**Hand-over note: flat servo motor**

The customer makes 200 V servo drives and sells matched motors under its own name to builders of small pick-and-place and labelling machines. Those machines have little depth behind their mounting plates. It wants a flat AC servo motor with a built-in encoder, 20,000 a year. No brake.

- **Output:** 200 W; 0.64 N m continuous at 3000 rpm, 1.82 N m peak, 5000 rpm top speed.
- **Drive:** three-phase, 200 V; 1.6 A rms continuous, 4.9 A peak. Overload protection is in the drive.
- **Heat:** air up to 40 °C, motor on a metal plate. Winding rise at most 80 K (class B, IEC 60034-1).
- **Size:** at most 75 mm behind the mounting face; no rigid part more than 60 mm above the shaft's centre. At most 1.5 kg with leads.
- **Fast indexing:** rotor inertia at most 40 kg mm².
- **Mounting (fixed):** 80 mm square flange, 70 h7 pilot 5 mm high, four M5 screws on a 90 mm circle, heads on the motor side.
- **Shaft end (fixed):** 11 h6, tip 30 mm from the mounting face, 4 x 4 x 18 key, M4 x 8 thread in the end.
- **Shaft load:** 245 N across at mid-key with 98 N along the shaft, either way. 15,000 h bearing life at 3000 rpm.
- **Encoder:** 2500 lines (10,000 counts a turn) and an index; rotor position known at switch-on. Error within a turn under 0.1°.
- **Protection:** IP65 except at the shaft and the plugs. Some buyers add a shaft seal later; leave room for one.
- **Leads:** two, ending in Mini-Universal Mate-N-Lok plugs, four-way for power and six-way for the encoder.

Works cost should stay near 65 euros, tooling apart. The maker is a small-motor works. It will pay for at most one slide in any mould, and final assembly is by hand with simple fixtures.

# The design

**What the drive and the depth ask**

At 3000 rpm, 0.64 N m is 0.64 × 314 = 201 W. The drive gives 1.6 A, so I need at least 0.64 / 1.6 = 0.40 N m/A. With about 0.03 N m lost to friction and iron, that becomes 0.42. A magnet 18 mm long would give this, but in 40 °C air the motor would still need about 1.64 A. I make it 20 mm long, with a stack to match, which gives 0.42 × 20 / 18 = 0.467. The winding then generates 0.467 / √3 × 524 = 141 V between lines at 5000 rpm, which leaves the 200 V drive room to push current.

Depth is the hard limit: 75 mm must hold two bearings, a stator and an encoder.

**Wide and short**

At equal magnetic shear, torque goes with rotor diameter squared times length. I choose a magnet 39 mm across and 20 long. Peak torque is then 1820 / 19.5 = 93 N at its surface, or 38 kPa.

A slim 60 mm body would take a rotor of about 29 mm, which needs about 36 mm of length. The motor would grow from 69.5 to about 86 mm. A body of about 70 mm would just fit 75 mm and have less inertia, but the flange is 80 mm anyway and the inertia limit can be met without it. I leave the depth to the machine builder.

The body is a 77 mm circle, drawn out to four lobes round the tie bolts at 16 and 36.2 mm from the axis. The diagonals stay free for the M5 screws, with more than 1 mm beside an 8.5 mm head.

**Twelve teeth, eight poles**

Overlapping coils must cross each other at the ends. A single coil on each tooth stands 5.3 mm above the iron. Crossing coils need at least twice that at both ends, which makes 69.5 + 2 × 5.3 = 80 mm: too long. So each of the twelve teeth has its own coil.

Each coil has 82 turns of 0.45 mm wire, four coils in series for each phase. Over its enamel the wire is 0.51 mm and fills 82 × 0.204 = 16.8 mm² of the 25.7 mm² left for it beside a tooth. About 1.45 mm stays open between neighbouring coils for the winding needle. A phase has about 2.75 ohms, so copper loss at 1.6 A is 3 × 1.6² × 2.75 = 21 W cold.

Twelve teeth and eight poles cog 24 times a turn, so the magnet is skewed by 360 / 24 = 15°.

A 0.25 mm polyester liner, moulded end insulators and a moulded wedge in each slot mouth keep copper off iron. One insulator fits both ends, so one mould makes all 24. A ring-shaped board joins the coils. Its 41 mm bore lets the 39 mm rotor through.

**A housing in three slices**

A bare stack between two brackets would be shortest in parts, but 46 sheet edges would have to be sealed. A deep cast housing needs draft along the stator bore, so more has to be turned away there. I use a 20 mm slice of extruded 6063 shrunk onto the stack, clamped between two die-cast brackets by four M3 x 45 bolts.

The stack stands 1.5 mm proud at each end and centres both brackets. Their registers are 2.4 mm deep, so they close on the frame and not on the iron.

At 20,000 a year, die-casting in A380 pays for its tools. It asks for 1° of draft outside and 3° inside, with turned seats. Zinc would cast as well, but the two brackets weigh about 0.24 kg in aluminium and 0.58 kg in zinc, which takes the motor to about 1.70 kg.

**Rotor**

The magnet gives 0.5 × 0.051 × (16.5² + 19.5²) = 16.6 kg mm², the steel core another 16.6, and the shaft and small parts about 4. A rigid bond would load the brittle ring when the steel grows, so the core has 0.05 mm of radial play at two lands and a 0.2 mm bed of silicone adhesive between them.

**Bearings that also hold the encoder gap**

The side load sits 28 mm in front of the front bearing's middle, and the bearings are 34 mm apart. The front one carries 245 × 62 / 34 = 447 N, the rear one 202 N. I take a 6202 and a 6201, both stock sizes.

The rear outer ring is bonded against a lip close to the encoder. The front one slides, pushed by a wave washer with 115 N, more than the 98 N pull. The rear bearing then sees 115 + 98 = 213 N along the shaft. With catalogue ratings of 7.65 and 6.8 kN, the lives come to about 23,000 and 17,700 h. The strongest washers may push with 130 N, which brings the rear one down to about 15,700 h.

The C45 shaft is most stressed at the relief behind its 11 mm end, where 10.5 mm is left: 245 × 16 / 114 = 34 MPa. Tripled for the notch it is about 103 MPa, and peak torque adds 8 MPa of shear; C45 bears some 250 MPa in endless reversed bending.

**Reading 10,000 counts**

A closed encoder brings its own bearings, coupling and housing, which the cost aim does not allow. A magnet and a sensor chip are cheaper still, but commonly err by some tenths of a degree unless each is calibrated. I use a glass disc on the motor's own shaft. Its U, V and W tracks tell the drive where the poles are at switch-on. Direct current in the winding holds the rotor on a pole while that angle is stored. Reading it from the winding's voltage would take a second motor to turn the shaft.

At 13.5 mm radius the lines are 34 µm apart. The mask stands 0.15 mm from the disc, where a beam parallel within 1.5° blurs them by 8 µm. A shim under the hub, chosen from measured heights, sets that gap. The disc is centred within 0.005 mm before its glue sets: 0.005 / 13.5 rad is 0.02°.

**Leads and water**

Both gaskets are 1.5 mm thick and stops hold them at 1.2 mm, a 20% squeeze. Sealant closes the frame's two joints, and rubber bushes seal the leads. A brass ring crimped six-sided on each sheath takes pull and twist before they reach the cores.

The phases are soldered into a tab of the ring board, which rises into the power cap. Earth has its own screw in the rear bracket. The encoder cores make one loop, so the cover lifts before they are unplugged. The sloping encoder outlet is the only moulded shape that needs a slide. In front, a recess of 28 x 4 mm round a 14 mm journal waits for a seal.

**Order of assembly and service**

Stator and rotor are built apart. The front bracket takes the washer, the rotor, the stator and the rear bracket, all along the shaft. The bolts follow, then the power cap, the encoder and its cover. For a bearing change the power cap, the earth screw, the encoder and the tie bolts come off, and the rear bracket comes away with the rotor.

**Check against the brief**

- **Continuous torque at 1.6 A:** to be tested. In 40 °C air I estimate 1.64 × 18 / 20 = 1.48 A, where an 18 mm magnet would narrowly miss with 1.64 A.
- **Peak torque and 5000 rpm:** to be tested; the estimate at 4.9 A is about 2.1 N m with a warm magnet.
- **Winding rise of 80 K:** to be tested. With an 18 mm magnet I would expect 75 to 85 K, which straddles the limit, the price of so short a motor. The stack for 20 mm adds 4 mm to each turn of about 73 mm, so a phase has about 2.75 ohms instead of 2.6. Copper loss at rated torque still falls from 3 × 1.64² × 2.6 = 21 W to 3 × 1.48² × 2.75 = 18 W cold, which should bring the rise under 80 K.
- **Depth, height and mass:** met, with 69.5 of 75 mm, 53 of 60 mm and about 1.36 of 1.5 kg.
- **Inertia:** met, about 16.6 + 16.6 + 4 = 37 kg mm² of the 40 allowed.
- **Flange, pilot, shaft end and plugs:** met, as drawn: 80 mm square, 70 h7 x 5, four holes on 90 mm; 11 h6 with its tip at 30 mm, a 4 x 4 x 18 key and M4 x 8; four and six ways.
- **Shaft load and life:** the load is met by calculation. The life of 15,000 h is met at 17,700 h with a usual washer, but is close to the limit, at about 15,700 h, with the strongest. The weakest washers may give only 97 N against the 98 N pull, so the shaft may then move a few hundredths. This is still open: the washer's maker must be asked for a narrower band, above 98 N at its weakest and below 130 N at its strongest.
- **Encoder counts, index and start position:** met by the disc's tracks.
- **Encoder error:** to be tested; centring uses 0.02° of the 0.1°, and bearing run-out adds to it.
- **IP65:** to be tested. Room for a seal: met.
- **One slide a mould:** met.
- **Hand assembly with simple fixtures:** missed at one step. Centring the disc needs a microscope station. I know no cheap way round the microscope, so I ask the customer: will the maker pay for that station?
- **Cost:** not costed; parts, winding and assembly must still be priced against the 65 euros. The open encoder, die-cast brackets, stock bearings and shared insulator serve it.

One more point is not settled: the tightest frame and stack strain the frame by 0.185 / 74 = 0.25%, about 175 MPa on average. 6063-T6 may yield from 170 MPa, first at the thinnest wall. The stress there and the grip left when hot must be worked out before release; if the wall would yield too far, the stack needs a closer band on its outside, with less shrink.

design.py (build123d, millimetres) builds the pieces and their assembly, and ends with product, the parts list, where each made piece names the folder of its shop programs. Its other words: bodies: what moves as one, the first standing still; joins: how the copies of a body hold; joints: a tree, each at 0 in the pose drawn; flexible: thin and springy; cables: drawn only; order: each copy with the way it comes from, and how far; show: about six seconds of the product at work; stands: false if it is held, hung or bolted down; mounted: what a wall, door or bench holds; in_place: wound, tied or threaded where it sits; carries: the load of its use; yearly: how many are made in a year; spec: the ratings, loads, sizes and flows of such a product; drives: what moves each axis; tools: tool points with their payload; tolerances: datums, sizes and fits that matter, by piece. Part 1 of 2:

FILE: design.py
"""Flat AC servo motor, 200 W, 80 mm flange: 12 slots, 8 poles, 2500-line optical encoder.

Pieces are drawn with z along the shaft, from the mounting face toward the encoder, and y up.
"""
from functools import cache
from math import acos, atan2, copysign, cos, degrees, hypot, lcm, pi, radians, sin, tan

from build123d import *


# Mounting faces: IEC 60072 style flange with a 70 h7 pilot and four M5 holes on a 90 circle
FLANGE, FLANGE_T, FLANGE_R, FLANGE_EDGE = 80, 8, 6, 0.6
PILOT_D, PILOT_H = 70, 5
PILOT_UNDERCUT, PILOT_UNDERCUT_W = 0.25, 1.1  # lets the flange seat on a bore with a sharp edge
MOUNT_CIRCLE, MOUNT_HOLE = 90, 5.5
DISH_D, DISH_Z, NOSE_D = 65, -2, 40
SEAL_D, SEAL_Z, OPENING_D = 28, -1, 17  # seat for the optional 14 x 28 oil seal

# Body
STACK_FROM, STACK_TO, REAR_TO, LENGTH = 14, 34, 52, 69.5
BODY_R, SEAM = 38.5, 0.25
BOLT_X, BOLT_Y, BOLT_LENGTH, BOLT_SINK = 16, 36.2, 45, 4.6
BOLT_SEAT, BOLT_POCKET_R, BOLT_WASHER_T, HEAD_KNURLS = 47.5, 3.4, 1, 24
BOLT_HOLE, BOLT_THREAD_TO = 3.4, 10
DRAFT, CORE_DRAFT = 1, 3  # walls lean so that they leave the die
STOCK, CAST_R, LEAD_IN, FRAME_LEAD_IN, NOSE_R = 0.5, 0.6, 0.4, 0.3, 0.4  # machining stock, radii and chamfers
SLOPE, CORE_SLOPE = tan(radians(DRAFT)), tan(radians(CORE_DRAFT))
BODY_TOP = FLANGE / 2 - (STACK_FROM + STOCK) * SLOPE
LOBE_R = BODY_TOP - BOLT_Y
FLANK = atan2(BOLT_Y, BOLT_X) - acos((BODY_R - LOBE_R) / hypot(BOLT_X, BOLT_Y))
BOLTS = [(x, y) for y in (BOLT_Y, -BOLT_Y) for x in (BOLT_X, -BOLT_X)]
CAVITY_R, FRONT_FLOOR, REAR_FLOOR = 35, 3, 46  # room for the end turns
STATOR_D, SHRINK_FIT, REGISTER_PLAY, REGISTER_DEPTH = 74, 0.14, 0.06, 2.4  # the stack's ends centre the brackets and stay 0.9 off the floors
STACK_BAND = 0.045  # each way on the stack's outside; the frame stays tight on the smallest stack at full load
FRAME_BORE, REGISTER_D = STATOR_D - SHRINK_FIT, STATOR_D + REGISTER_PLAY
STATOR_KEY, STATOR_KEY_LENGTH, NOTCH_DEPTH, STATOR_KEYWAY_W = 2, 16, 1.1, 2.06  # DIN 6885 A, keyway D10; clocks the frame on the stack
STATOR_KEY_R = STATOR_D / 2 - NOTCH_DEPTH
STATOR_KEYWAY_R = STATOR_KEY_R + STATOR_KEY + 0.1
DOWEL, DOWEL_D, DOWEL_LENGTH, DOWEL_DEPTH = (-12, -37.3), 2, 28, 4.5  # clocks the brackets
FRONT_BOSS_R, FRONT_BOSS_TO, RIBS, RIB_T, RIB_TO = 19.8, 12, 6, 3, 5.2
REAR_BOSS_R, REAR_BOSS_FROM, PAD_R, PAD_FROM = 19, 36, 3, 43.2
NOTCH_W, NOTCH_TO = 10.4, 43.5  # passes the tab of the connection board
SPIGOT_R, SPIGOT_T, SPIGOT_TO = 29, 2, 54.4  # centres the encoder cover
ENCODER_FACE, ENCODER_FACE_D, SHAFT_HOLE, RELIEF_D, RELIEF = 50, 50, 14, 27, 1.6

# Bearings as bore, outside, width and the inner ring's outside
FRONT_BEARING, FRONT_BEARING_Z = (15, 35, 11, 21.4), 1.5
REAR_BEARING, REAR_BEARING_Z = (12, 32, 10, 18.4), 36
BALL_D, RING_WALL, SEAL_RECESS = 5.95, 2.4, 0.6
CLIP_GROOVE_D, CLIP_GROOVE_W, CLIP_T, CLIP_BACK, CLIP_LUG = 11.5, 1.1, 1, 1.8, 3.3  # DIN 471, 12 x 1
# The washer works at 1.25, as the bearings are sold under width and give under load; there it holds the rotor on the rear lip against the rated thrust
WAVE_D, WAVE_BORE, WAVE_T, WAVE_ROOM, WAVE_PRELOAD = 34.5, 28, 0.5, 1, 1.25
FRONT_SEAT_D, REAR_SEAT_D = FRONT_BEARING[1] + 0.02, REAR_BEARING[1] + 0.02  # one slides, one is bonded
FRONT_LIP, REAR_LIP = FRONT_BEARING_Z - WAVE_ROOM, REAR_BEARING_Z + REAR_BEARING[2]

# Shaft end: 11 h6 with a DIN 6885 B key of 4 x 4 x 18 and an M4 x 8 thread
SHAFT_D, SHAFT_TIP, SHAFT_THREAD, SHAFT_SINK = 11, -30, 8, 4.8
KEY_W, KEY_LENGTH, KEYWAY_W, KEYWAY_DEPTH, KEY_ANGLE = 4, 18, 3.98, 2.5, 198  # keyway P9
JOURNAL_D, JOURNAL_FROM = 14, -PILOT_H
COLLAR_D, CORE_SEAT_D, STUB_D, SHAFT_END, SHAFT_DRILLED = 19, 16, 8, 58.5, 11
BEARING_FIT, CORE_FIT, HUB_PLAY = 0.01, 0.04, 0.02  # k5 journals, core pressed on H7/s6, sliding hub
UNDERCUT_W, UNDERCUT, CENTRE_D = 1.3, 0.25, 2.5  # grinding reliefs and centre hole
CENTRE_DEPTH = CENTRE_D / 2 / tan(radians(30))
FLAT_DEPTH, FLAT_W = 0.5, 4  # under the hub's set screw
MAGNET_D, MAGNET_BORE, MAGNET_PLAY, CORE_LAND, GLUE_LINE = 39, 33, 0.05, 1.5, 0.2

# Stator; u runs out along a tooth and v across it
TEETH, POLES, SHEET, SHEETS, STATOR_BORE = 12, 8, 0.5, 46, 40
SKEW = 360 / lcm(TEETH, POLES)  # one whole period of the cogging
TOOTH_W, TIP_U, YOKE_U, SLOT_MOUTH, SLOT_R = 5.2, 21.5, 30.5, 2.2, 0.5
PEG_U, PEG_D, PEG_H, PEG_HOLE = 31.8, 1.7, 1.3, 1.8
LINER_T, LINER_LIP, LINER_OVER = 0.25, 2, 1.5  # the lips reach the slot's mouth
WEDGE_T, WEDGE_ROOT, WEDGE_OVER, WEDGE_PLAY = 0.8, 1.1, 2.5, 0.1  # it laps the lips: 2.7 of creepage from coil to iron
SADDLE_H, SADDLE_R, CHEEK_T, CHEEK_H, INNER_CHEEK_W, OUTER_CHEEK_W = 2.3, 0.8, 1.1, 6, 8.8, 14
POST_W, POST_T, POST_H = 7.4, 2.6, 4.1
PIN_D, PIN_FIT, PIN_U, PIN_V, PIN_LENGTH, PIN_DEPTH = 1, 0.01, 31.8, 2.2, 7, 3
KNURLS, KNURL_H, KNURL_R = 4, 0.04, 0.12
COIL_PLAY, COIL_GAP, END_TURN, WRAP_H = 0.35, 1.5, 3, 0.8  # the winding needle passes through the gap
TURNS, COPPER_D, WIRE_D = 82, 0.45, 0.51  # laid in six nested layers; 2.75 ohms a phase
COIL_FROM = TIP_U + LINER_T + WEDGE_T + WEDGE_PLAY
RING_BOARD_R, RING_BOARD_BORE, BOARD_T, PIN_HOLE, WIRE_HOLE = 33.6, 41, 1.2, 1.2, 1.1  # the rotor passes through its bore
TAB_W, TAB_TIP_W, TAB_SHOULDER, TAB_TOP = 8, 3.6, 46, 49.8
PHASE_PADS = {"U": (2.2, 44.7), "V": (0, 48.2), "W": (-2.2, 44.7)}
HALF_SLOT = pi / TEETH
STACK_MID, IRON = (STACK_FROM + STACK_TO) / 2, SHEETS * SHEET
IRON_FROM, IRON_TO = STACK_MID - IRON / 2, STACK_MID + IRON / 2
RING_BOARD_Z = IRON_TO + CHEEK_H
TOOTH_ANGLES = [k * 360 / TEETH for k in range(TEETH)]

# Encoder
HUB_D, HUB_FROM, HUB_SPIGOT_D, HUB_SPIGOT_H, SET_SCREW_Z = 16, 52, 10, 0.9, 55.7
SET_SCREW_D, SET_SCREW = 2.5, 4
SHIM_D, SHIM_T = 14, 0.5  # DIN 988; chosen in steps of 0.05, it sets the optical gap
STUB_FROM = HUB_FROM - SHIM_T
GLUE_GROOVE_R, GLUE_GROOVE_W, GLUE_GROOVE_DEPTH = 6.5, 1, 0.3
DISC_PLAY = 0.15  # room to centre the tracks before the glue sets
DISC_D, DISC_T, DISC_Z, TRACK_R, OPTICAL_GAP, MASK_T, DETECTOR_H = 31, 1, 58, 13.5, 0.15, 0.6, 1.75
HOLDER_R, HOLDER_WALL, COLUMN_R, COLUMN_D, HOLDER_HOLE, HOLDER_SCREW = 19, 1.8, 20.8, 5, 2.3, 16
HOLDER_PEG_D, HOLDER_PEG_H, HOLDER_PEG_ANGLE, WINDOW_W, WINDOW_TO = 1.85, 1.2, 60, 4, 57.5
FEELER_W, FEELER_FROM = 4, 58.5  # a slot in line with the optical gap
LED_D, LED_RIM_D, LED_RIM_T, LED_CAN_H, LED_H, LENS_D, LED_PITCH = 4.7, 5.4, 0.4, 3.9, 5.2, 4.2, 2.54  # TO-46 with a lens
LED_Z, LED_BLOCK_W, LED_BLOCK_TO, LED_LEAD_R = 51.8, 9, 57, 21.5
LED_SEAT = LED_Z + LED_RIM_T
CRUSH_RIBS, CRUSH_R, CRUSH_LEAD_IN, LED_FIT = 3, 0.4, 1, 0.09  # the emitter is pressed in between ribs, up to its rim
ENCODER_BOARD_R, SOCKET_Y, SOCKET = 24, 19, (9.5, 4.05, 4.25)
BOARD_PLUG, PLUGGED, PLUG_GRIP = (7.5, 5.7, 3), 3, 0.06  # JST GH, five ways
HOLDER_PEG_HOLE, LED_HOLE, BOARD_SHIFT = 2.05, 0.9, 0.3  # the board shifts so far each way, to bring the mask onto the tracks
BOARD_SCREW_HOLE, BOARD_PEG_HOLE = 2 + 2 * BOARD_SHIFT, HOLDER_PEG_D + 2 * BOARD_SHIFT
ENCODER_BOARD_Z = DISC_Z + DISC_T + OPTICAL_GAP + MASK_T + DETECTOR_H
ENCODER_BOARD_TOP = ENCODER_BOARD_Z + BOARD_T
COLUMNS = [(COLUMN_R, 0), (-COLUMN_R, 0)]
LED_LEADS = [(LED_PITCH / 2, -LED_LEAD_R), (-LED_PITCH / 2, -LED_LEAD_R)]

# Encoder cover and its outlet; s runs up the outlet's face and n out of it
COVER_GASKET_T, COVER_FROM, COVER_DRAFT = 1.5, 53.2, 1.5
BEVEL_FROM, BEVEL = 65.5, 2.2
COVER_SCREW_R, COVER_SCREW_SEAT, SCREW_POCKET = 33.8, 66.3, 6.2
COVER_WALL, COVER_SCREW, SCREW_HOLE, COVER_THREAD, COVER_DRILLED = 2, 20, 2.9, 6, 6.8
SEAL_WALL = 1.8  # carries the rim inward round each bolt pocket
OUTLET_W, OUTLET_TILT, OUTLET_PEAK, OUTLET_BACK, OUTLET_STEP = 22, 28, 66.7, 45, 0.2
OUTLET_S, CLAMP_SCREW_X = 8.4, 7.4
WELL_W, POCKET_W, POCKET_L = 7.2, 17.4, 4.5
CLAMP_BOSS_R, CLAMP_PILOT, CLAMP_DRILLED, CLAMP_HOLE, SHEATH_DEPTH = 2.1, 1.8, 5.2, 2.4, 3.2
CLAMP_FOOT, CLAMP_CROWN, CLAMP_TOP = (1, 15.2), (3.5, 13.5), 4.3
CLAMP_UNDER, CLAMP_SPAN, CLAMP_SCREW = 1.2, 20.1, 9  # it stands on a foot at each end, which limits the squeeze
BUSH_FLANGE_T, BUSH_COLLAR_D, BUSH_COLLAR_TO, BUSH_SQUEEZE, BUSH_GRIP = 1.5, 9.4, 3.2, 0.1, 0.15
BUSH_SEAT = (1.7, 14.7)
STOP_RING_AF, STOP_RING_W, STOP_RING_BITE, STOP_RING_PLAY = 8, 2, 0.3, 0.1  # as crimped
CLAMP_SCREWS = [(CLAMP_SCREW_X, OUTLET_S), (-CLAMP_SCREW_X, OUTLET_S)]
COVER_INSET = (REAR_TO - STACK_TO) * SLOPE
COVER_TOP = BODY_TOP - COVER_INSET
OUTLET = Plane((0, COVER_TOP, COVER_FROM), x_dir=(-1, 0, 0), z_dir=(0, cos(radians(OUTLET_TILT)), -sin(radians(OUTLET_TILT))))

# Power cap
CAP_FROM, CAP_TO, CAP_W, CAP_TOP_W, CAP_TOP, CAP_SKIRT = 27.5, 50.5, 30, 14, 53, 42.2
CAP_RIDGE, CAP_BACK, CAP_EDGE, CAP_MOUTH = 43, 46.2, 0.6, 8.4
CAP_SCREW_X, CAP_SCREW_Z, CAP_SCREW_SEAT = 9.6, 38.3, 44.2
CAP_GASKET_T, CAP_GASKET_GAP, GASKET_WEB, GASKET_HOLE = 1.5, 1.2, 3, 3
CAP_LIP, CAP_RELIEF, CAP_THREAD, CAP_DRILLED = 0.8, 0.2, 3.8, 4.5  # the lip stops on the rear bracket, and the holes are blind
CAP_WALL, CAP_SCREW, CAP_ROOM_W = 2, 8, 22.4  # the side walls stand inboard of the bolt pockets
MOUTH_T, POWER_BUSH_W, POWER_BUSH_T, CAP_RIB_T, ANCHOR_W = 1.2, 10.6, 1.3, 1.2, 13
EARTH_X, EARTH_Z, EARTH_SCREW, EARTH_THREAD, EARTH_DRILLED, LUG_T = 8.3, 45.1, 5, 5.3, 6.2, 0.5
LEAD_D, POWER_LEAD_Y, SLEEVE_LENGTH = 6.8, 45.3, 22
PLUG_LENGTH, PLUG_PITCH = 23.7, 4.14  # Mini-Universal Mate-N-Lok
CAP_FOOT = BODY_TOP + CAP_GASKET_GAP
POWER_BUSH_TO = CAP_FROM + MOUTH_T + POWER_BUSH_T
STOP_RING_Z = POWER_BUSH_TO + CAP_RIB_T + STOP_RING_PLAY
SHEATH_END = STOP_RING_Z + STOP_RING_W + STOP_RING_PLAY + CAP_RIB_T
CAP_SCREWS = [(CAP_SCREW_X, CAP_SCREW_Z), (-CAP_SCREW_X, CAP_SCREW_Z)]
SEMS_WASHER_T = 0.5


def polar(r, angle):
    return r * cos(radians(angle)), r * sin(radians(angle))


COVER_SCREWS = [polar(COVER_SCREW_R, 45 + 90 * k) for k in range(4)]
MOUNT_HOLES = [polar(MOUNT_CIRCLE / 2, 45 + 90 * k) for k in range(4)]
HOLDER_PEGS = [polar(COLUMN_R, HOLDER_PEG_ANGLE + 180 * k) for k in range(2)]
ZY = Plane((0, 0, 0), x_dir=(0, 0, 1), z_dir=(-1, 0, 0))  # side views: (z, y)


def level(z):
    return Plane.XY.offset(z)


def deck(y):
    """Seen from above: (z, x), with y out of the plane."""
    return Plane((0, y, 0), x_dir=(0, 0, 1), z_dir=(0, 1, 0))


def figure(corners, plane=Plane.XY):
    """A closed sketch through corners (x, y) or (x, y, radius)."""
    with BuildSketch(plane) as sketch:
        Polygon(*[c[:2] for c in corners], align=None)
        for x, y, radius in (c for c in corners if len(c) == 3):
            fillet(sketch.vertices().sort_by_distance((x, y, 0))[0], radius)
    return sketch.sketch


def section(corners):
    """A half section through corners (radius, z), to revolve about z."""
    return figure(corners, Plane.XZ)


def mirrored(half):
    return [*half, *[(-x, *rest) for x, *rest in reversed(half)]]


def outline(inset=0):
    """The body: a circle drawn out by flat flanks to four lobes round the tie bolts."""
    r, top = BODY_R - inset, BODY_TOP - inset
    x = (r - top * sin(FLANK)) / cos(FLANK)
    return mirrored([(x, -top, LOBE_R - inset), (r / cos(FLANK), 0, r), (x, top, LOBE_R - inset)])


def bolt_pockets(r, plane):
    """Four outlines that round the tie bolts at radius r and open outward."""
    x, y, reach = BOLT_X - r, BOLT_Y - r / tan(radians(30)), 24
    pocket = [(x, y, r), (x + reach * cos(radians(30)), y + reach * sin(radians(30))), (x, y + reach)]
    return [figure([(sx * x, sy * y, *rest) for x, y, *rest in pocket], plane) for sx in (1, -1) for sy in (1, -1)]


def drilling(d, depth, thread=0, thread_depth=0):
    """A blind hole down from z = 0 that ends in the drill's point, tapped or plain."""
    mouth = [(thread / 2, 0), (thread / 2, -thread_depth), (d / 2, -thread_depth)] if thread else [(d / 2, 0)]
    with BuildPart() as hole:
        revolve(section([(0, 0), *mouth, (d / 2, -depth), (0, -depth - 0.3 * d)]), Axis.Z)
    return hole.part


def seam_cutter(z, way, inset):
    """Breaks the edge of a bracket's joint face at z; way points into the bracket."""
    with BuildPart() as cutter:
        with BuildSketch(level(z)):
            Rectangle(FLANGE + 10, FLANGE + 10)
        extrude(amount=2 * SEAM * way)
        loft([figure(outline(inset + SEAM), level(z)), figure(outline(inset - SEAM), level(z + 2 * SEAM * way))], mode=Mode.SUBTRACT)
    return cutter.part


# Front bracket

FRONT_FACE_CUT = [(PILOT_D / 2 - LEAD_IN, -PILOT_H), (PILOT_D / 2, -PILOT_H + LEAD_IN), (PILOT_D / 2, -PILOT_UNDERCUT_W),
                  (PILOT_D / 2 - PILOT_UNDERCUT, -LEAD_IN), (PILOT_D / 2 - PILOT_UNDERCUT, 0, 0.2), (FLANGE * 0.7, 0)]
SEAL_CUT = [(SEAL_D / 2 + LEAD_IN, -PILOT_H), (SEAL_D / 2, -PILOT_H + LEAD_IN), (SEAL_D / 2, SEAL_Z, 0.2),
            (OPENING_D / 2 + 0.7, SEAL_Z), (OPENING_D / 2, SEAL_Z + 0.7), (OPENING_D / 2, FRONT_LIP + STOCK)]
FRONT_SEAT_CUT = [(FRONT_SEAT_D / 2 + LEAD_IN, FRONT_BOSS_TO), (FRONT_SEAT_D / 2, FRONT_BOSS_TO - LEAD_IN), (FRONT_SEAT_D / 2, FRONT_LIP, 0.2), (OPENING_D / 2 - STOCK, FRONT_LIP)]


def register_cut(z, way):
    r, floor = REGISTER_D / 2, z + way * REGISTER_DEPTH
    return [(r + FRAME_LEAD_IN, z), (r, z + way * FRAME_LEAD_IN), (r, floor, 0.2), (CAVITY_R - STOCK, floor)]


@cache
def front_casting():
    tall = STACK_FROM + 2 * STOCK
    with BuildPart() as cove:
        with BuildSketch(level(FLANGE_T - 1)):
            Rectangle(FLANGE + 10, FLANGE + 10)
        extrude(amount=1)
        extrude(figure(outline(-(STACK_FROM - FLANGE_T) * SLOPE), level(FLANGE_T)), amount=1, taper=DRAFT)
        fillet(cove.faces().filter_by(Plane.XY).sort_by(Axis.Z)[1].inner_wires()[0].edges(), FLANGE_EDGE)
        with BuildSketch():
            RectangleRounded(FLANGE - 2.5 * FLANGE_EDGE, FLANGE - 2.5 * FLANGE_EDGE, FLANGE_R)
        extrude(amount=STACK_FROM, mode=Mode.INTERSECT)
    with BuildPart() as casting:
        with BuildSketch(level(-STOCK)):
            RectangleRounded(FLANGE, FLANGE, FLANGE_R)
        extrude(amount=FLANGE_T + STOCK, taper=DRAFT)
        fillet(casting.edges().group_by(Axis.Z)[-1], FLANGE_EDGE)
        extrude(figure(outline(-(STACK_FROM + STOCK) * SLOPE), level(-STOCK)), amount=tall, taper=DRAFT)
        add(cove.part)
        # Pilot with its dish and nose
        revolve(section([(SEAL_D / 2 - 0.3, -PILOT_H), (NOSE_D / 2, -PILOT_H, 1), (NOSE_D / 2 + 1, DISH_Z, 1.5),
                         (DISH_D / 2 - 2, DISH_Z, 2), (DISH_D / 2, -PILOT_H, 1), (PILOT_D / 2 + 0.3, -PILOT_H),
                         (PILOT_D / 2 + 0.6, -STOCK, CAST_R), (PILOT_D / 2 + 2, -STOCK), (PILOT_D / 2 + 2, 0), (0, 0),
                         (0, SEAL_Z - STOCK), (SEAL_D / 2 - 0.6, SEAL_Z - STOCK, CAST_R)]), Axis.Z)
        # Room for the end turns, the bearing boss and its cored seat
        seat, top = FRONT_SEAT_D / 2, STACK_FROM + STOCK
        revolve(section([(0, -PILOT_H), (OPENING_D / 2 - 0.7, -PILOT_H), (OPENING_D / 2 - 0.35, FRONT_LIP + STOCK), (seat - 0.8, FRONT_LIP + STOCK, CAST_R),
                         (seat - 0.3, FRONT_BOSS_TO), (FRONT_BOSS_R, FRONT_BOSS_TO, 0.8), (FRONT_BOSS_R + 0.5, FRONT_FLOOR, 1.5),
                         (CAVITY_R - (top - FRONT_FLOOR) * CORE_SLOPE, FRONT_FLOOR, 1.5), (CAVITY_R, top), (0, top)]), Axis.Z, mode=Mode.SUBTRACT)
        lean = (RIB_TO - FRONT_FLOOR) * CORE_SLOPE
        rib = mirrored([(RIB_T / 2 + 2, FRONT_FLOOR - 0.6), (RIB_T / 2, FRONT_FLOOR, CAST_R), (RIB_T / 2 - lean, RIB_TO, CAST_R)])
        for k in range(RIBS):
            extrude(figure(rib, Plane.YZ.rotated((0, 0, k * 360 / RIBS)).offset(FRONT_BOSS_R - 1)), amount=CAVITY_R - FRONT_BOSS_R + 1.5)
    return casting.part


def make_front_bracket():
    with BuildPart() as bracket:
        add(front_casting())
        far = FRONT_FACE_CUT[-1][0]
        revolve(section([*FRONT_FACE_CUT, (far, -PILOT_H)]), Axis.Z, mode=Mode.SUBTRACT)
        revolve(section([(0, -PILOT_H), *SEAL_CUT, (0, SEAL_CUT[-1][1])]), Axis.Z, mode=Mode.SUBTRACT)
        revolve(section([(0, FRONT_BOSS_TO), *FRONT_SEAT_CUT, (0, FRONT_LIP)]), Axis.Z, mode=Mode.SUBTRACT)
        split(bisect_by=level(STACK_FROM), keep=Keep.BOTTOM)
        revolve(section([(CAVITY_R - STOCK, STACK_FROM), *register_cut(STACK_FROM, -1)]), Axis.Z, mode=Mode.SUBTRACT)
        add(seam_cutter(STACK_FROM, -1, 0), mode=Mode.SUBTRACT)
        with Locations(*MOUNT_HOLES):
            Hole(MOUNT_HOLE / 2)
        with Locations(Plane.XY.reverse()), Locations(*BOLTS):
            CounterSinkHole(1.5, BOLT_SINK / 2, counter_sink_angle=90)
        with Locations(level(STACK_FROM)):
            with Locations(*BOLTS):
                add(drilling(BOLT_HOLE, STACK_FROM - BOLT_THREAD_TO), mode=Mode.SUBTRACT)
            with Locations(DOWEL):
                add(drilling(DOWEL_D, DOWEL_DEPTH), mode=Mode.SUBTRACT)
    return bracket.part


# Rear bracket

SPIGOT_CUT = [(SPIGOT_R - LEAD_IN, SPIGOT_TO), (SPIGOT_R, SPIGOT_TO - LEAD_IN), (SPIGOT_R, REAR_TO, NOSE_R), (FLANGE * 0.55, REAR_TO)]
ENCODER_FACE_CUT = [(ENCODER_FACE_D / 2, ENCODER_FACE + 2 * STOCK), (ENCODER_FACE_D / 2, ENCODER_FACE, 0.2), (SHAFT_HOLE / 2, ENCODER_FACE), (SHAFT_HOLE / 2, REAR_LIP - 1)]
REAR_SEAT_CUT = [(REAR_SEAT_D / 2 + LEAD_IN, REAR_BOSS_FROM), (REAR_SEAT_D / 2, REAR_BOSS_FROM + LEAD_IN), (REAR_SEAT_D / 2, REAR_LIP, 0.2),
                 (RELIEF_D / 2, REAR_LIP), (RELIEF_D / 2, REAR_LIP + RELIEF, 0.2), (SHAFT_HOLE / 2 - STOCK, REAR_LIP + RELIEF)]


@cache
def rear_casting():
    joint, back, seat = STACK_TO - STOCK, REAR_TO + STOCK, REAR_SEAT_D / 2
    with BuildPart() as casting:
        extrude(figure(outline(-STOCK * SLOPE), level(joint)), amount=back - joint, taper=DRAFT)
        # Pad under the power cap
        with BuildSketch(level(joint)):
            with Locations((0, BODY_TOP - 1)):
                Rectangle(CAP_W + 1, 2 + 2 * STOCK + 2 * COVER_INSET)
        extrude(amount=back - joint, taper=DRAFT)
        # Spigot for the cover, and the well for the encoder
        revolve(section([(SPIGOT_R - SPIGOT_T, back), (SPIGOT_R + 0.5, back), (SPIGOT_R + 0.3, SPIGOT_TO), (SPIGOT_R - SPIGOT_T + 0.1, SPIGOT_TO)]), Axis.Z)
        revolve(section([(0, back), (SPIGOT_R - SPIGOT_T, back), (SPIGOT_R - SPIGOT_T - 0.1, ENCODER_FACE + STOCK, 1), (0, ENCODER_FACE + STOCK)]), Axis.Z, mode=Mode.SUBTRACT)
        # Room for the end turns and the connection board, the bearing boss and its cored seat
        revolve(section([(0, joint), (CAVITY_R, joint), (CAVITY_R - (REAR_FLOOR - joint) * CORE_SLOPE, REAR_FLOOR, 1.5), (REAR_BOSS_R + 0.5, REAR_FLOOR, 1.5),
                         (REAR_BOSS_R, REAR_BOSS_FROM, 0.8), (seat - 0.3, REAR_BOSS_FROM), (seat - 0.8, REAR_LIP - STOCK, CAST_R),
                         (SHAFT_HOLE / 2 - 0.3, REAR_LIP - STOCK), (SHAFT_HOLE / 2 - 0.7, back), (0, back)]), Axis.Z, mode=Mode.SUBTRACT)
        # Pads under the tapped holes; in this sketch y points down
        with BuildSketch(level(REAR_FLOOR + 1).reverse()):
            with Locations(*COVER_SCREWS, (EARTH_X, -COVER_SCREW_R)):
                Circle(PAD_R + 0.2)
        extrude(amount=REAR_FLOOR + 1 - PAD_FROM, taper=CORE_DRAFT)
        with BuildSketch(level(joint)):
            with Locations((0, BODY_TOP - 2)):
                RectangleRounded(NOTCH_W + 0.5, 12, 1)
        extrude(amount=NOTCH_TO - joint, taper=CORE_DRAFT, mode=Mode.SUBTRACT)
        # Pockets for the heads of the tie bolts
        for mouth in bolt_pockets(BOLT_POCKET_R, level(back).reverse()):
            extrude(mouth, amount=back - BOLT_SEAT, taper=2, mode=Mode.SUBTRACT)
    return casting.part


def make_rear_bracket():
    # The joint's edge stays square across the cap's seat, so that no groove runs under the gasket
    with BuildPart() as seam:
        add(seam_cutter(STACK_TO, 1, 0))
        with Locations((0, BODY_TOP, STACK_TO)):
            Box(CAP_W, 2, 2, mode=Mode.SUBTRACT)
    with BuildPart() as bracket:
        add(rear_casting())
        split(bisect_by=level(STACK_TO), keep=Keep.TOP)
        split(bisect_by=deck(BODY_TOP), keep=Keep.BOTTOM)
        revolve(section([(CAVITY_R - STOCK, STACK_TO), *register_cut(STACK_TO, 1)]), Axis.Z, mode=Mode.SUBTRACT)
        revolve(section([(0, REAR_BOSS_FROM), *REAR_SEAT_CUT, (0, REAR_LIP + RELIEF)]), Axis.Z, mode=Mode.SUBTRACT)
        revolve(section([*SPIGOT_CUT, (SPIGOT_CUT[-1][0], SPIGOT_TO)]), Axis.Z, mode=Mode.SUBTRACT)
        revolve(section([(0, ENCODER_FACE_CUT[0][1]), *ENCODER_FACE_CUT, (0, REAR_LIP - 1)]), Axis.Z, mode=Mode.SUBTRACT)
        add(seam.part, mode=Mode.SUBTRACT)
        with Locations(*BOLTS):
            Hole(BOLT_HOLE / 2)
        with Locations(*COLUMNS):
            Hole(1)
        with Locations(Pos(*DOWEL, STACK_TO) * Rot(180, 0, 0)):
            add(drilling(DOWEL_D, DOWEL_DEPTH), mode=Mode.SUBTRACT)
        with Locations(level(REAR_TO)), Locations(*COVER_SCREWS):
            add(drilling(2.05, COVER_DRILLED, 2.5, COVER_THREAD), mode=Mode.SUBTRACT)
        with Locations(level(ENCODER_FACE)), Locations(*HOLDER_PEGS):
            add(drilling(HOLDER_PEG_HOLE, HOLDER_PEG_H + 0.5), mode=Mode.SUBTRACT)
        with Locations(deck(BODY_TOP)):
            with Locations(*[(z, x) for x, z in CAP_SCREWS]):
                add(drilling(2.05, CAP_DRILLED, 2.5, CAP_THREAD), mode=Mode.SUBTRACT)
            with Locations((EARTH_Z, EARTH_X)):
                add(drilling(2.05, EARTH_DRILLED, 2.5, EARTH_THREAD), mode=Mode.SUBTRACT)
    return bracket.part


# Stator

def beside_slot(u, v):
    """A point of the tooth below the slot that lies along x."""
    return u * cos(HALF_SLOT) + v * sin(HALF_SLOT), v * cos(HALF_SLOT) - u * sin(HALF_SLOT)


def about_slot(half, apex):
    return [*half, apex, *[(x, -y, *rest) for x, y, *rest in reversed(half)]]


def slot_outline():
    lip = TIP_U * tan(HALF_SLOT) - SLOT_MOUTH / 2 / cos(HALF_SLOT)
    half = [(STATOR_BORE / 2 - 1.5, -SLOT_MOUTH / 2, 0.3), (*beside_slot(TIP_U, lip), 0.3), (*beside_slot(TIP_U, TOOTH_W / 2), SLOT_R), (*beside_slot(YOKE_U, TOOTH_W / 2), SLOT_R)]
    return about_slot(half, (YOKE_U / cos(HALF_SLOT), 0, SLOT_R))


KEY_NOTCH = mirrored([(STATOR_KEY / 2, -STATOR_KEY_R), (STATOR_KEY / 2, -STATOR_D / 2 - 0.3)])


def make_stator_lamination():
    with BuildPart() as lamination:
        with BuildSketch():
            Circle(STATOR_D / 2)
            Circle(STATOR_BORE / 2, mode=Mode.SUBTRACT)
            with PolarLocations(0, TEETH, degrees(HALF_SLOT)):
                add(figure(slot_outline()), mode=Mode.SUBTRACT)
            with PolarLocations(PEG_U, TEETH):
                Circle(PEG_HOLE / 2, mode=Mode.SUBTRACT)
            add(figure(KEY_NOTCH), mode=Mode.SUBTRACT)
        extrude(amount=SHEET)
    return lamination.part


def make_stator_frame():
    """A slice of an extruded section, shrunk onto the stack and clamped between the brackets."""
    with BuildPart() as frame:
        extrude(figure(outline(), level(STACK_FROM)), amount=STACK_TO - STACK_FROM)
        Hole(FRAME_BORE / 2)
        chamfer([e for e in frame.edges().filter_by(GeomType.CIRCLE) if e.is_closed], FRAME_LEAD_IN)
        with Locations(*BOLTS):
            Hole(BOLT_HOLE / 2)
        with Locations(DOWEL):
            Hole(DOWEL_D / 2)
        with Locations((0, 0, STACK_FROM)):
            Box(STATOR_KEYWAY_W, STATOR_KEYWAY_R, STACK_TO - STACK_FROM, align=(Align.CENTER, Align.MAX, Align.MIN), mode=Mode.SUBTRACT)
    return frame.part


def liner_line(inset):
    """The film's face, inset from the slot's wall."""
    r, v = SLOT_R - inset, TOOTH_W / 2
    half = [beside_slot(TIP_U + inset, v + LINER_LIP), (*beside_slot(TIP_U + inset, v + inset), r), (*beside_slot(YOKE_U - inset, v + inset), r)]
    return about_slot(half, ((YOKE_U - inset) / cos(HALF_SLOT), 0, r))


def make_slot_liner():
    with BuildPart() as liner:
        extrude(figure([*liner_line(0), *reversed(liner_line(LINER_T))]), amount=IRON / 2 + LINER_OVER, both=True)
    return liner.part


WING_V = TOOTH_W / 2 + LINER_T + WEDGE_PLAY
WING_TIP = beside_slot(TIP_U + LINER_T + WEDGE_T, WING_V)
WEDGE_END = IRON / 2 + WEDGE_OVER


def make_slot_wedge():
    """Pushed in after winding: its wings shut the slot's mouth over the liner's lips, and its blade parts the two phases."""
    under, tip = TIP_U + LINER_T, YOKE_U / cos(HALF_SLOT) - 2 * COIL_PLAY
    root = (under + WEDGE_T) / cos(HALF_SLOT) - WEDGE_ROOT / 2 * tan(HALF_SLOT)
    half = [(*beside_slot(under, WING_V), 0.2), WING_TIP, (root, -WEDGE_ROOT / 2, 0.25), (tip, -WEDGE_T / 2, 0.2)]
    noses = [(TIP_U, WEDGE_END - LEAD_IN), (WING_TIP[0], WEDGE_END), (tip + 1, WEDGE_END - 2 * LEAD_IN)]
    with BuildPart() as wedge:
        extrude(figure([(under / cos(HALF_SLOT), 0), *half, *[(x, -y, *rest) for x, y, *rest in reversed(half)]]), amount=WEDGE_END, both=True)
        extrude(figure([*noses, *[(x, -z) for x, z in reversed(noses)]], Plane.XZ), amount=TOOTH_W, both=True, mode=Mode.INTERSECT)
    return wedge.part


def make_tooth_insulator():
    """Sits on the end of a tooth: a saddle for the coil between two cheeks, a step that keeps the wedges' way clear, and a post for two terminal pins."""
    with BuildPart() as insulator:
        extrude(figure(mirrored([(TOOTH_W / 2, 0), (TOOTH_W / 2 - 0.05, SADDLE_H, SADDLE_R)]), Plane.YZ.offset(TIP_U - 0.5)), amount=YOKE_U - TIP_U + 1)
        with BuildSketch():
            with Locations((TIP_U - CHEEK_T / 2, 0)):
                RectangleRounded(CHEEK_T, INNER_CHEEK_W, 0.3)
            with Locations((YOKE_U + CHEEK_T / 2, 0)):
                RectangleRounded(CHEEK_T, OUTER_CHEEK_W, 0.3)
        extrude(amount=CHEEK_H, taper=DRAFT)
        with BuildSketch():
            with Locations((COIL_FROM - WEDGE_PLAY - 1, 0)):
                RectangleRounded(2, TOOTH_W - 0.6, 0.4)
        extrude(amount=CHEEK_H, taper=DRAFT)
        extrude(figure(mirrored([(POST_W / 2 - 0.3, POST_H), (POST_W / 2, CHEEK_H)]), Plane.YZ.offset(YOKE_U - 1)), amount=POST_T, mode=Mode.SUBTRACT)
        with BuildSketch():
            with Locations((YOKE_U + POST_T / 2, 0)):
                RectangleRounded(POST_T, POST_W, 0.5)
        extrude(amount=POST_H, taper=DRAFT)
        with Locations((PIN_U, PIN_V, POST_H), (PIN_U, -PIN_V, POST_H)):
            Hole((PIN_D - PIN_FIT) / 2, PIN_DEPTH)
        with BuildSketch():
            with Locations((PEG_U, 0)):
                Circle(PEG_D / 2)
        extrude(amount=-PEG_H, taper=CORE_DRAFT)
    return insulator.part


def make_coil():
    """Needle-wound round one tooth, wider toward the yoke, with both tails wrapped round the terminal pins."""
    inner, outer, eye = COIL_FROM, YOKE_U - COIL_PLAY, IRON + 2 * SADDLE_H
    tail = IRON / 2 + POST_H + WRAP_H / 2 + 0.05
    with BuildPart() as coil:
        for u in (inner, outer):
            with BuildSketch(Plane.YZ.offset(u)):
                RectangleRounded(2 * u * tan(HALF_SLOT) - COIL_GAP, eye + 2 * END_TURN, END_TURN - 0.4)
        loft()
        with BuildSketch(Plane.YZ):
            RectangleRounded(TOOTH_W + 2 * LINER_T + 0.1, eye, SADDLE_R)
        extrude(amount=YOKE_U, mode=Mode.SUBTRACT)
        with BuildSketch(Plane.YZ.offset(outer - 1)):
            with Locations((PIN_V, tail), (-PIN_V, tail)):
                Circle(WIRE_D / 2)
        extrude(amount=PIN_U - PIN_D / 2 - WIRE_D / 2 - outer + 1)
        with BuildSketch(level(tail)):
            with Locations((PIN_U, PIN_V), (PIN_U, -PIN_V)):
                Circle(PIN_D / 2 + WIRE_D)
                Circle(PIN_D / 2 + 0.02, mode=Mode.SUBTRACT)
        extrude(amount=WRAP_H / 2, both=True)
    return coil.part


def make_terminal_pin():
    """Its lower end has a straight knurl, whose ridges bite into the post."""
    with BuildPart() as pin:
        Cylinder(PIN_D / 2, PIN_LENGTH, align=(Align.CENTER, Align.CENTER, Align.MIN))
        chamfer(pin.edges().filter_by(GeomType.CIRCLE), 0.15)
        with BuildSketch(level(0.5)):
            with PolarLocations(PIN_D / 2 + KNURL_H - KNURL_R, KNURLS):
                RegularPolygon(KNURL_R, 4)
        extrude(amount=PIN_DEPTH - 0.7)
    return pin.part


def pin_place(angle, v):
    return PIN_U * cos(radians(angle)) - v * sin(radians(angle)), PIN_U * sin(radians(angle)) + v * cos(radians(angle))


TAB = mirrored([(TAB_W / 2, PIN_U - 2), (TAB_W / 2, TAB_SHOULDER), (TAB_TIP_W / 2, TAB_TOP)])


def connection_board_outline():
    with BuildSketch() as edge:
        Circle(RING_BOARD_R)
        add(figure(TAB))
        fillet(edge.vertices().filter_by_position(Axis.Y, PIN_U, TAB_TOP + 1), 1)
        Circle(RING_BOARD_BORE / 2, mode=Mode.SUBTRACT)
    return edge.sketch


def make_connection_board():
    """Joins the four coils of each phase in series and the phases in star; its tab rises into the power cap."""
    with BuildPart() as board:
        extrude(connection_board_outline(), amount=BOARD_T)
        with Locations(*[pin_place(a, v) for a in TOOTH_ANGLES for v in (PIN_V, -PIN_V)]):
            Hole(PIN_HOLE / 2)
        with Locations(*PHASE_PADS.values()):
            Hole(WIRE_HOLE / 2)
    return board.part


def make_spring_pin():
    with BuildPart() as pin:
        Cylinder(DOWEL_D / 2, DOWEL_LENGTH)
        chamfer(pin.edges().filter_by(GeomType.CIRCLE), 0.2)
        Hole(DOWEL_D / 2 - 0.4)
    return pin.part


# Rotor

COLLAR_FROM = FRONT_BEARING_Z + FRONT_BEARING[2]
# Ground seats as diameter, free end and shoulder
SHAFT_SEATS = [(SHAFT_D, SHAFT_TIP, JOURNAL_FROM), (FRONT_BEARING[0] + BEARING_FIT, FRONT_BEARING_Z - 0.5, COLLAR_FROM),
               (CORE_SEAT_D + CORE_FIT, REAR_BEARING_Z, STACK_FROM), (REAR_BEARING[0] + BEARING_FIT, STUB_FROM, REAR_BEARING_Z),
               (STUB_D - HUB_PLAY, SHAFT_END, STUB_FROM)]


def shaft_halves(stock=0):
    """The outline of the front and of the rear half, each from its own end to the collar, with stock on the ground seats."""
    def seat(d, free, shoulder, foot=0):
        lead = d / 2 - foot if foot else LEAD_IN
        return [(d / 2 - lead, free), (d / 2 + stock, free + copysign(lead + stock, shoulder - free)), (d / 2 + stock, shoulder)]

    out, bearing, core, rear, stub = SHAFT_SEATS
    front = [*seat(*out), (JOURNAL_D / 2 - LEAD_IN, JOURNAL_FROM), (JOURNAL_D / 2, JOURNAL_FROM + LEAD_IN), *seat(*bearing, JOURNAL_D / 2), (COLLAR_D / 2, COLLAR_FROM)]
    back = [*seat(*stub), *seat(*rear), *seat(*core), (COLLAR_D / 2, STACK_FROM)]
    return front, back


def undercuts():
    """Grinding reliefs as root radius, from, to."""
    return [(d / 2 - UNDERCUT, *sorted((b, b + (UNDERCUT_W if a > b else -UNDERCUT_W)))) for d, a, b in SHAFT_SEATS]


def make_shaft():
    front, rear = shaft_halves()
    with BuildPart() as shaft:
        revolve(section([(0, SHAFT_TIP), *front, *reversed(rear), (0, SHAFT_END)]), Axis.Z)
        for r, a, b in [*undercuts(), (CLIP_GROOVE_D / 2, REAR_LIP, REAR_LIP + CLIP_GROOVE_W)]:
            revolve(section([(r, a), (r + 1, a), (r + 1, b), (r, b)]), Axis.Z, mode=Mode.SUBTRACT)
        with Locations(level(SHAFT_TIP).reverse()):
            add(drilling(3.3, SHAFT_DRILLED, 4, SHAFT_THREAD), mode=Mode.SUBTRACT)
            CounterSinkHole(2, SHAFT_SINK / 2, 1, 90)
        revolve(section([(0, SHAFT_END), (CENTRE_D / 2, SHAFT_END), (0, SHAFT_END - CENTRE_DEPTH)]), Axis.Z, mode=Mode.SUBTRACT)
        with BuildSketch(Plane.YZ.offset(SHAFT_D / 2 - KEYWAY_DEPTH)):
            with Locations((0, SHAFT_TIP)):
                SlotCenterToCenter(2 * KEY_LENGTH, KEYWAY_W, rotation=90)
        extrude(amount=KEY_W, mode=Mode.SUBTRACT)
        with BuildSketch(Plane.YZ.offset(STUB_D / 2 - FLAT_DEPTH)):
            with Locations((0, SET_SCREW_Z)):
                Rectangle(STUB_D, FLAT_W)
        extrude(amount=1, mode=Mode.SUBTRACT)
    return shaft.part


def make_key():
    with BuildPart() as key:
        Box(KEY_W, KEY_W, KEY_LENGTH, align=(Align.MIN, Align.CENTER, Align.MIN))
        chamfer(key.edges().filter_by(Axis.Z), 0.2)
    return key.part


def make_stator_key():
    """Its round ends lead the frame's keyway on."""
    with BuildPart() as key:
        with BuildSketch(Plane.YZ):
            SlotOverall(STATOR_KEY_LENGTH, STATOR_KEY, rotation=90)
        extrude(amount=STATOR_KEY)
        chamfer(key.edges().filter_by(Axis.X, reverse=True), 0.2)
    return key.part


def ring(bore, outside, width, edge):
    with BuildPart() as part:
        with BuildSketch():
            Circle(outside / 2)
            Circle(bore / 2, mode=Mode.SUBTRACT)
        extrude(amount=width)
        chamfer(part.edges().filter_by(GeomType.CIRCLE), edge)
    return part.part


CORE_L, LAND_R, BED_R = STACK_TO - STACK_FROM, MAGNET_BORE / 2 - MAGNET_PLAY, MAGNET_BORE / 2 - GLUE_LINE
CORE_BED = [(LAND_R, CORE_L - CORE_LAND), (BED_R, CORE_L - CORE_LAND - 0.5), (BED_R, CORE_LAND + 0.5), (LAND_R, CORE_LAND)]


def make_rotor_core():
    """Two dry lands centre the magnet. The bed between them takes four beads of silicone adhesive, which give as the hot steel grows inside the ring."""
    with BuildPart() as core:
        add(ring(CORE_SEAT_D, 2 * LAND_R, CORE_L, LEAD_IN))
        revolve(section(CORE_BED), Axis.Z, mode=Mode.SUBTRACT)
    return core.part


def make_magnet_ring():
    return ring(MAGNET_BORE, MAGNET_D, CORE_L, 0.3)


def make_inner_ring(bearing):
    bore, outside, width, shoulder = bearing
    with BuildPart() as part:
        add(ring(bore, shoulder, width, 0.3))
        with Locations((0, 0, width / 2)):
            Torus((bore + outside) / 4, BALL_D / 2 + 0.02, mode=Mode.SUBTRACT)
    return part.part


def make_outer_ring(bearing):
    """The outer ring with its seals and its row of balls, which runs in the inner ring's groove."""
    bore, outside, width, shoulder = bearing
    with BuildPart() as part:
        add(ring(outside - 2 * RING_WALL, outside, width, 0.3))
        with BuildSketch(level(SEAL_RECESS)):
            Circle(outside / 2 - RING_WALL)
            Circle(shoulder / 2 + 0.3, mode=Mode.SUBTRACT)
        extrude(amount=width - 2 * SEAL_RECESS)
        with Locations((0, 0, width / 2)):
            Torus((bore + outside) / 4, BALL_D / 2)
    return part.part


def make_circlip():
    r = CLIP_GROOVE_D / 2
    with BuildPart() as clip:
        with BuildSketch():
            with Locations((-0.4, 0)):
                Circle(r + CLIP_BACK - 0.4)
            with Locations((r + 1, 0)):
                RectangleRounded(2 * CLIP_LUG - 2.6, 7, 1.2)
            Circle(r, mode=Mode.SUBTRACT)
            with Locations((r + 1, 0)):
                Rectangle(2 * CLIP_LUG, 1.2, mode=Mode.SUBTRACT)
            with Locations((r + 1.5, 2.1), (r + 1.5, -2.1)):
                Circle(0.75, mode=Mode.SUBTRACT)
        extrude(amount=CLIP_T)
    return clip.part


def make_wave_washer():
    """Three waves, drawn at their free height: they press the front outer ring toward the encoder."""
    rise = (WAVE_ROOM + WAVE_PRELOAD - WAVE_T) / 2
    rims = [Edge.make_spline([(*polar(d / 2, a), rise * (1 + cos(radians(3 * a)))) for a in range(0, 360, 10)], periodic=True) for d in (WAVE_BORE, WAVE_D)]
    with BuildPart() as washer:
        extrude(Face.make_surface_from_curves(*rims), amount=WAVE_T, dir=(0, 0, 1))
    return washer.part


# Encoder

HUB_LINE = [(HUB_SPIGOT_D / 2 - 0.2, DISC_Z + HUB_SPIGOT_H), (HUB_SPIGOT_D / 2, DISC_Z + HUB_SPIGOT_H - 0.2), (HUB_SPIGOT_D / 2, DISC_Z),
            (HUB_D / 2 - 0.2, DISC_Z), (HUB_D / 2, DISC_Z - 0.2), (HUB_D / 2, HUB_FROM)]

def make_encoder_hub():
    with BuildPart() as hub:
        revolve(section([(STUB_D / 2, DISC_Z + HUB_SPIGOT_H), *HUB_LINE, (STUB_D / 2 + LEAD_IN, HUB_FROM), (STUB_D / 2, HUB_FROM + LEAD_IN)]), Axis.Z)
        # A ring groove takes spare glue, and two radial ones vent it
        with BuildSketch(level(DISC_Z)):
            Circle(GLUE_GROOVE_R + GLUE_GROOVE_W / 2)
            Circle(GLUE_GROOVE_R - GLUE_GROOVE_W / 2, mode=Mode.SUBTRACT)
            with Locations((0, GLUE_GROOVE_R + 1), (0, -GLUE_GROOVE_R - 1)):
                Rectangle(GLUE_GROOVE_W, 2)
        extrude(amount=-GLUE_GROOVE_DEPTH, mode=Mode.SUBTRACT)
        with BuildSketch(Plane.YZ):
            with Locations((0, SET_SCREW_Z)):
                Circle(SET_SCREW_D / 2)
        extrude(amount=HUB_D, mode=Mode.SUBTRACT)
    return hub.part


def make_hub_shim():
    return ring(STUB_D, SHIM_D, SHIM_T, 0.05)


def make_code_disc():
    return ring(HUB_SPIGOT_D + 2 * DISC_PLAY, DISC_D, DISC_T, 0.1)


def column(inner, outer, width, top):
    """A drafted block that stands on the bracket, between two radii along x."""
    with BuildPart() as block:
        with BuildSketch(level(ENCODER_FACE)):
            with Locations(((inner + outer) / 2, 0)):
                RectangleRounded(outer - inner, width, 1)
        extrude(amount=top - ENCODER_FACE)
        draft(block.faces().filter_by(Plane.XY, reverse=True), level(ENCODER_FACE), DRAFT)
    return block.part


@cache
def holder_skin():
    lean, inner = (ENCODER_BOARD_Z - ENCODER_FACE) * SLOPE, HOLDER_R - HOLDER_WALL
    with BuildPart() as skin:
        revolve(section([(inner, ENCODER_FACE), (HOLDER_R, ENCODER_FACE), (HOLDER_R - lean, ENCODER_BOARD_Z), (inner + lean, ENCODER_BOARD_Z)]), Axis.Z)
        with BuildSketch(level(FEELER_FROM)):
            with Locations((HOLDER_R / 2, -TRACK_R)):
                Rectangle(HOLDER_R, FEELER_W)
        extrude(amount=ENCODER_BOARD_Z - FEELER_FROM, taper=-CORE_DRAFT, mode=Mode.SUBTRACT)
        for width, angle in ((COLUMN_D, 0), (HOLDER_PEG_D + 1.2, HOLDER_PEG_ANGLE)):
            with PolarLocations(0, 2, angle):
                add(column(inner + 0.2, COLUMN_R + width / 2, width, ENCODER_BOARD_Z))
        with PolarLocations(0, 1, 270):
            add(column(TRACK_R - LED_BLOCK_W / 2, HOLDER_R - 0.6, LED_BLOCK_W, LED_BLOCK_TO))
        for z, up in ((ENCODER_BOARD_Z, 1), (ENCODER_FACE, -1)):
            with BuildSketch(level(z)):
                with Locations(*HOLDER_PEGS):
                    Circle(HOLDER_PEG_D / 2)
            extrude(amount=up * HOLDER_PEG_H, taper=CORE_DRAFT)
    return skin.part


def make_encoder_holder():
    """A dust ring round the disc that holds the emitter below it and the board above it."""
    with BuildPart() as rib:
        revolve(section([(0, LED_SEAT), (CRUSH_R, LED_SEAT + CRUSH_LEAD_IN), (CRUSH_R, LED_BLOCK_TO), (0, LED_BLOCK_TO)]), Axis.Z)
    with BuildPart() as holder:
        add(holder_skin())
        with BuildSketch(level(ENCODER_FACE)):
            with Locations(*COLUMNS):
                Circle(HOLDER_HOLE / 2 + 0.2)
        extrude(amount=ENCODER_BOARD_Z - ENCODER_FACE, taper=DRAFT, mode=Mode.SUBTRACT)
        # The emitter's bore with its crush ribs, the seat of its rim, and the channel for its leads
        with BuildSketch(level(ENCODER_FACE)):
            with Locations((0, -TRACK_R)):
                Circle(LED_D / 2 + 0.15)
        extrude(amount=LED_BLOCK_TO - ENCODER_FACE, taper=DRAFT, mode=Mode.SUBTRACT)
        with Locations((0, -TRACK_R)), PolarLocations((LED_D - LED_FIT) / 2 + CRUSH_R, CRUSH_RIBS, 90):
            add(rib.part)
        with BuildSketch(level(ENCODER_FACE)):
            with Locations((0, -TRACK_R - 4)):
                SlotCenterToCenter(8, LED_RIM_D + 0.5, rotation=90)
        extrude(amount=LED_SEAT - ENCODER_FACE, taper=CORE_DRAFT, mode=Mode.SUBTRACT)
        # Window to the hub's set screw, for service
        with BuildSketch(level(ENCODER_FACE)):
            with PolarLocations(HOLDER_R - 1, 1, KEY_ANGLE):
                Rectangle(6, WINDOW_W)
        extrude(amount=WINDOW_TO - ENCODER_FACE, taper=CORE_DRAFT, mode=Mode.SUBTRACT)
    return holder.part


def make_emitter():
    """A point source behind a collimating lens, its leads formed out under the holder and up to the board."""
    run, low, high = LED_LEAD_R - TRACK_R, ENCODER_FACE + 0.8 - LED_Z, ENCODER_BOARD_TOP + 0.7 - LED_Z
    with BuildPart() as led:
        revolve(section([(0, 0), (LED_RIM_D / 2, 0), (LED_RIM_D / 2, LED_RIM_T), (LED_D / 2, LED_RIM_T), (LED_D / 2, LED_CAN_H),
                         (LENS_D / 2, LED_CAN_H), (LENS_D / 2, LED_H, 1.2), (0, LED_H)]), Axis.Z)
        lead = [(0.25, 0.2), (0.25, low - 0.25, 0.75), (-run - 0.25, low - 0.25, 0.75), (-run - 0.25, high), (-run + 0.25, high), (-run + 0.25, low + 0.25, 0.25), (-0.25, low + 0.25, 0.25), (-0.25, 0.2)]
        for x, _ in LED_LEADS:
            extrude(figure(lead, Plane.YZ.offset(x)), amount=0.25, both=True)
    return led.part


def make_mask():
    with BuildPart() as mask:
        Box(3.6, 4.6, MASK_T, align=(Align.CENTER, Align.CENTER, Align.MIN))
    return mask.part


def make_detector():
    """A clear SO-8 package, its window toward the disc and its feet at z = 0."""
    with BuildPart() as detector:
        with Locations((0, 0, -DETECTOR_H)):
            Box(3.9, 4.9, DETECTOR_H - 0.1, align=(Align.CENTER, Align.CENTER, Align.MIN))
        with GridLocations(4.8, 1.27, 2, 4):
            Box(1.2, 0.4, 0.3, align=(Align.CENTER, Align.CENTER, Align.MAX))
    return detector.part


def encoder_board_outline():
    with BuildSketch() as edge:
        Circle(ENCODER_BOARD_R)
    return edge.sketch


def make_encoder_board():
    with BuildPart() as board:
        extrude(encoder_board_outline(), amount=BOARD_T)
        for places, d in ((COLUMNS, BOARD_SCREW_HOLE), (HOLDER_PEGS, BOARD_PEG_HOLE), (LED_LEADS, LED_HOLE)):
            with Locations(*places):
                Hole(d / 2)
    return board.part


def make_board_socket():
    with BuildPart() as socket:
        Box(*SOCKET, align=(Align.CENTER, Align.CENTER, Align.MIN))
        with Locations((0, SOCKET[1] / 2, SOCKET[2] / 2)):
            Box(BOARD_PLUG[0] - PLUG_GRIP, 2 * PLUGGED, BOARD_PLUG[2], mode=Mode.SUBTRACT)
            with Locations((0, 0, BOARD_PLUG[2] / 2)):
                Box(3, 2 * PLUGGED, 0.8, mode=Mode.SUBTRACT)
    return socket.part


def make_board_plug():
    with BuildPart() as plug:
        Box(*BOARD_PLUG, align=(Align.CENTER, Align.MIN, Align.CENTER))
        with Locations((0, 0, BOARD_PLUG[2] / 2)):
            Box(2.8, BOARD_PLUG[1], 0.7, align=(Align.CENTER, Align.MIN, Align.CENTER))
    return plug.part


# Encoder cover

def bevelled_body(inset, top, floor):
    """The cover's drafted and bevelled body, inset from the bracket's outline."""
    with BuildPart() as body:
        extrude(figure(outline(inset), level(COVER_FROM)), amount=top - COVER_FROM, taper=COVER_DRAFT)
        extrude(body.faces().sort_by(Axis.Z)[-1], amount=floor - top, taper=degrees(atan2(BEVEL, LENGTH - BEVEL_FROM)))
    return body.part


@cache
def cover_skin():
    lean = tan(radians(COVER_DRAFT))
    peak = COVER_TOP + (OUTLET_PEAK - COVER_FROM) * tan(radians(OUTLET_TILT))
    with BuildPart() as outlet:
        extrude(figure([(COVER_FROM, COVER_TOP - 4), (COVER_FROM, COVER_TOP), (OUTLET_PEAK, peak), (LENGTH, OUTLET_BACK, 0.8), (LENGTH, COVER_TOP - 4)], ZY), amount=OUTLET_W, both=True)
        side = OUTLET_W / 2 - (OUTLET_PEAK - COVER_FROM) * lean
        plan = mirrored([(OUTLET_W / 2, COVER_FROM), (side, OUTLET_PEAK), (side - OUTLET_STEP, OUTLET_PEAK), (OUTLET_W / 2 - 0.8, LENGTH)])
        extrude(figure([(z, x) for x, z in plan], deck(0)), amount=FLANGE, mode=Mode.INTERSECT)
    with BuildPart() as skin:
        add(bevelled_body(COVER_INSET, BEVEL_FROM, LENGTH))
        fillet(skin.edges().filter_by_position(Axis.Z, BEVEL_FROM - 0.01, BEVEL_FROM + 0.01), 2)
        fillet(skin.edges().group_by(Axis.Z)[-1], 0.5)
        # The flat top runs on to the rear face
        with BuildSketch(level(COVER_FROM)):
            with Locations((0, COVER_TOP - 3)):
                RectangleRounded(2 * BOLT_X + 2, 6, 1.5)
        extrude(amount=LENGTH - COVER_FROM, taper=COVER_DRAFT)
        add(outlet.part)
        with BuildSketch(level(COVER_SCREW_SEAT)):
            with PolarLocations(COVER_SCREW_R + 4, 4, 45):
                SlotCenterToCenter(8, SCREW_POCKET)
        extrude(amount=LENGTH - COVER_SCREW_SEAT + 1, taper=-CORE_DRAFT, mode=Mode.SUBTRACT)
    return skin.part


@cache
def cover_room():
    floor = LENGTH - COVER_WALL
    lean = (floor - COVER_FROM) * SLOPE
    # Walls round the bolt pockets: with the rim they press the gasket on the bracket's face in one closed band
    with BuildPart() as walls:
        for outside in bolt_pockets(BOLT_POCKET_R + SEAL_WALL + lean, level(floor).reverse()):
            extrude(outside, amount=floor - COVER_FROM, taper=DRAFT)
        for inside in bolt_pockets(BOLT_POCKET_R - lean, level(floor).reverse()):
            extrude(inside, amount=floor - COVER_FROM, taper=-DRAFT, mode=Mode.SUBTRACT)
        extrude(figure(outline(), level(COVER_FROM)), amount=floor - COVER_FROM, mode=Mode.INTERSECT)
    with BuildPart() as room:
        extrude(figure(outline(COVER_INSET + COVER_WALL), level(COVER_FROM)), amount=floor - COVER_FROM, taper=COVER_DRAFT)
        chamfer(room.edges().group_by(Axis.Z)[-1], 0.8)
        add(walls.part, mode=Mode.SUBTRACT)
        # Screw bosses, the walls of their pockets, ribs that centre the cover on the spigot, and stops on its end that limit the gasket's squeeze
        for z, inner, width in ((COVER_FROM, COVER_SCREW_R - 2.8, 5.6), (COVER_SCREW_SEAT - COVER_WALL, COVER_SCREW_R - 4.6, SCREW_POCKET + 3),
                                (COVER_FROM, SPIGOT_R + 0.1, 1.2), (SPIGOT_TO, SPIGOT_R - SPIGOT_T - 0.2, 2.4)):
            with BuildSketch(level(z)):
                with PolarLocations(inner + width / 2 + 4, 4, 45):
                    SlotCenterToCenter(8, width)
            extrude(amount=floor - z, taper=-DRAFT, mode=Mode.SUBTRACT)
    return room.part
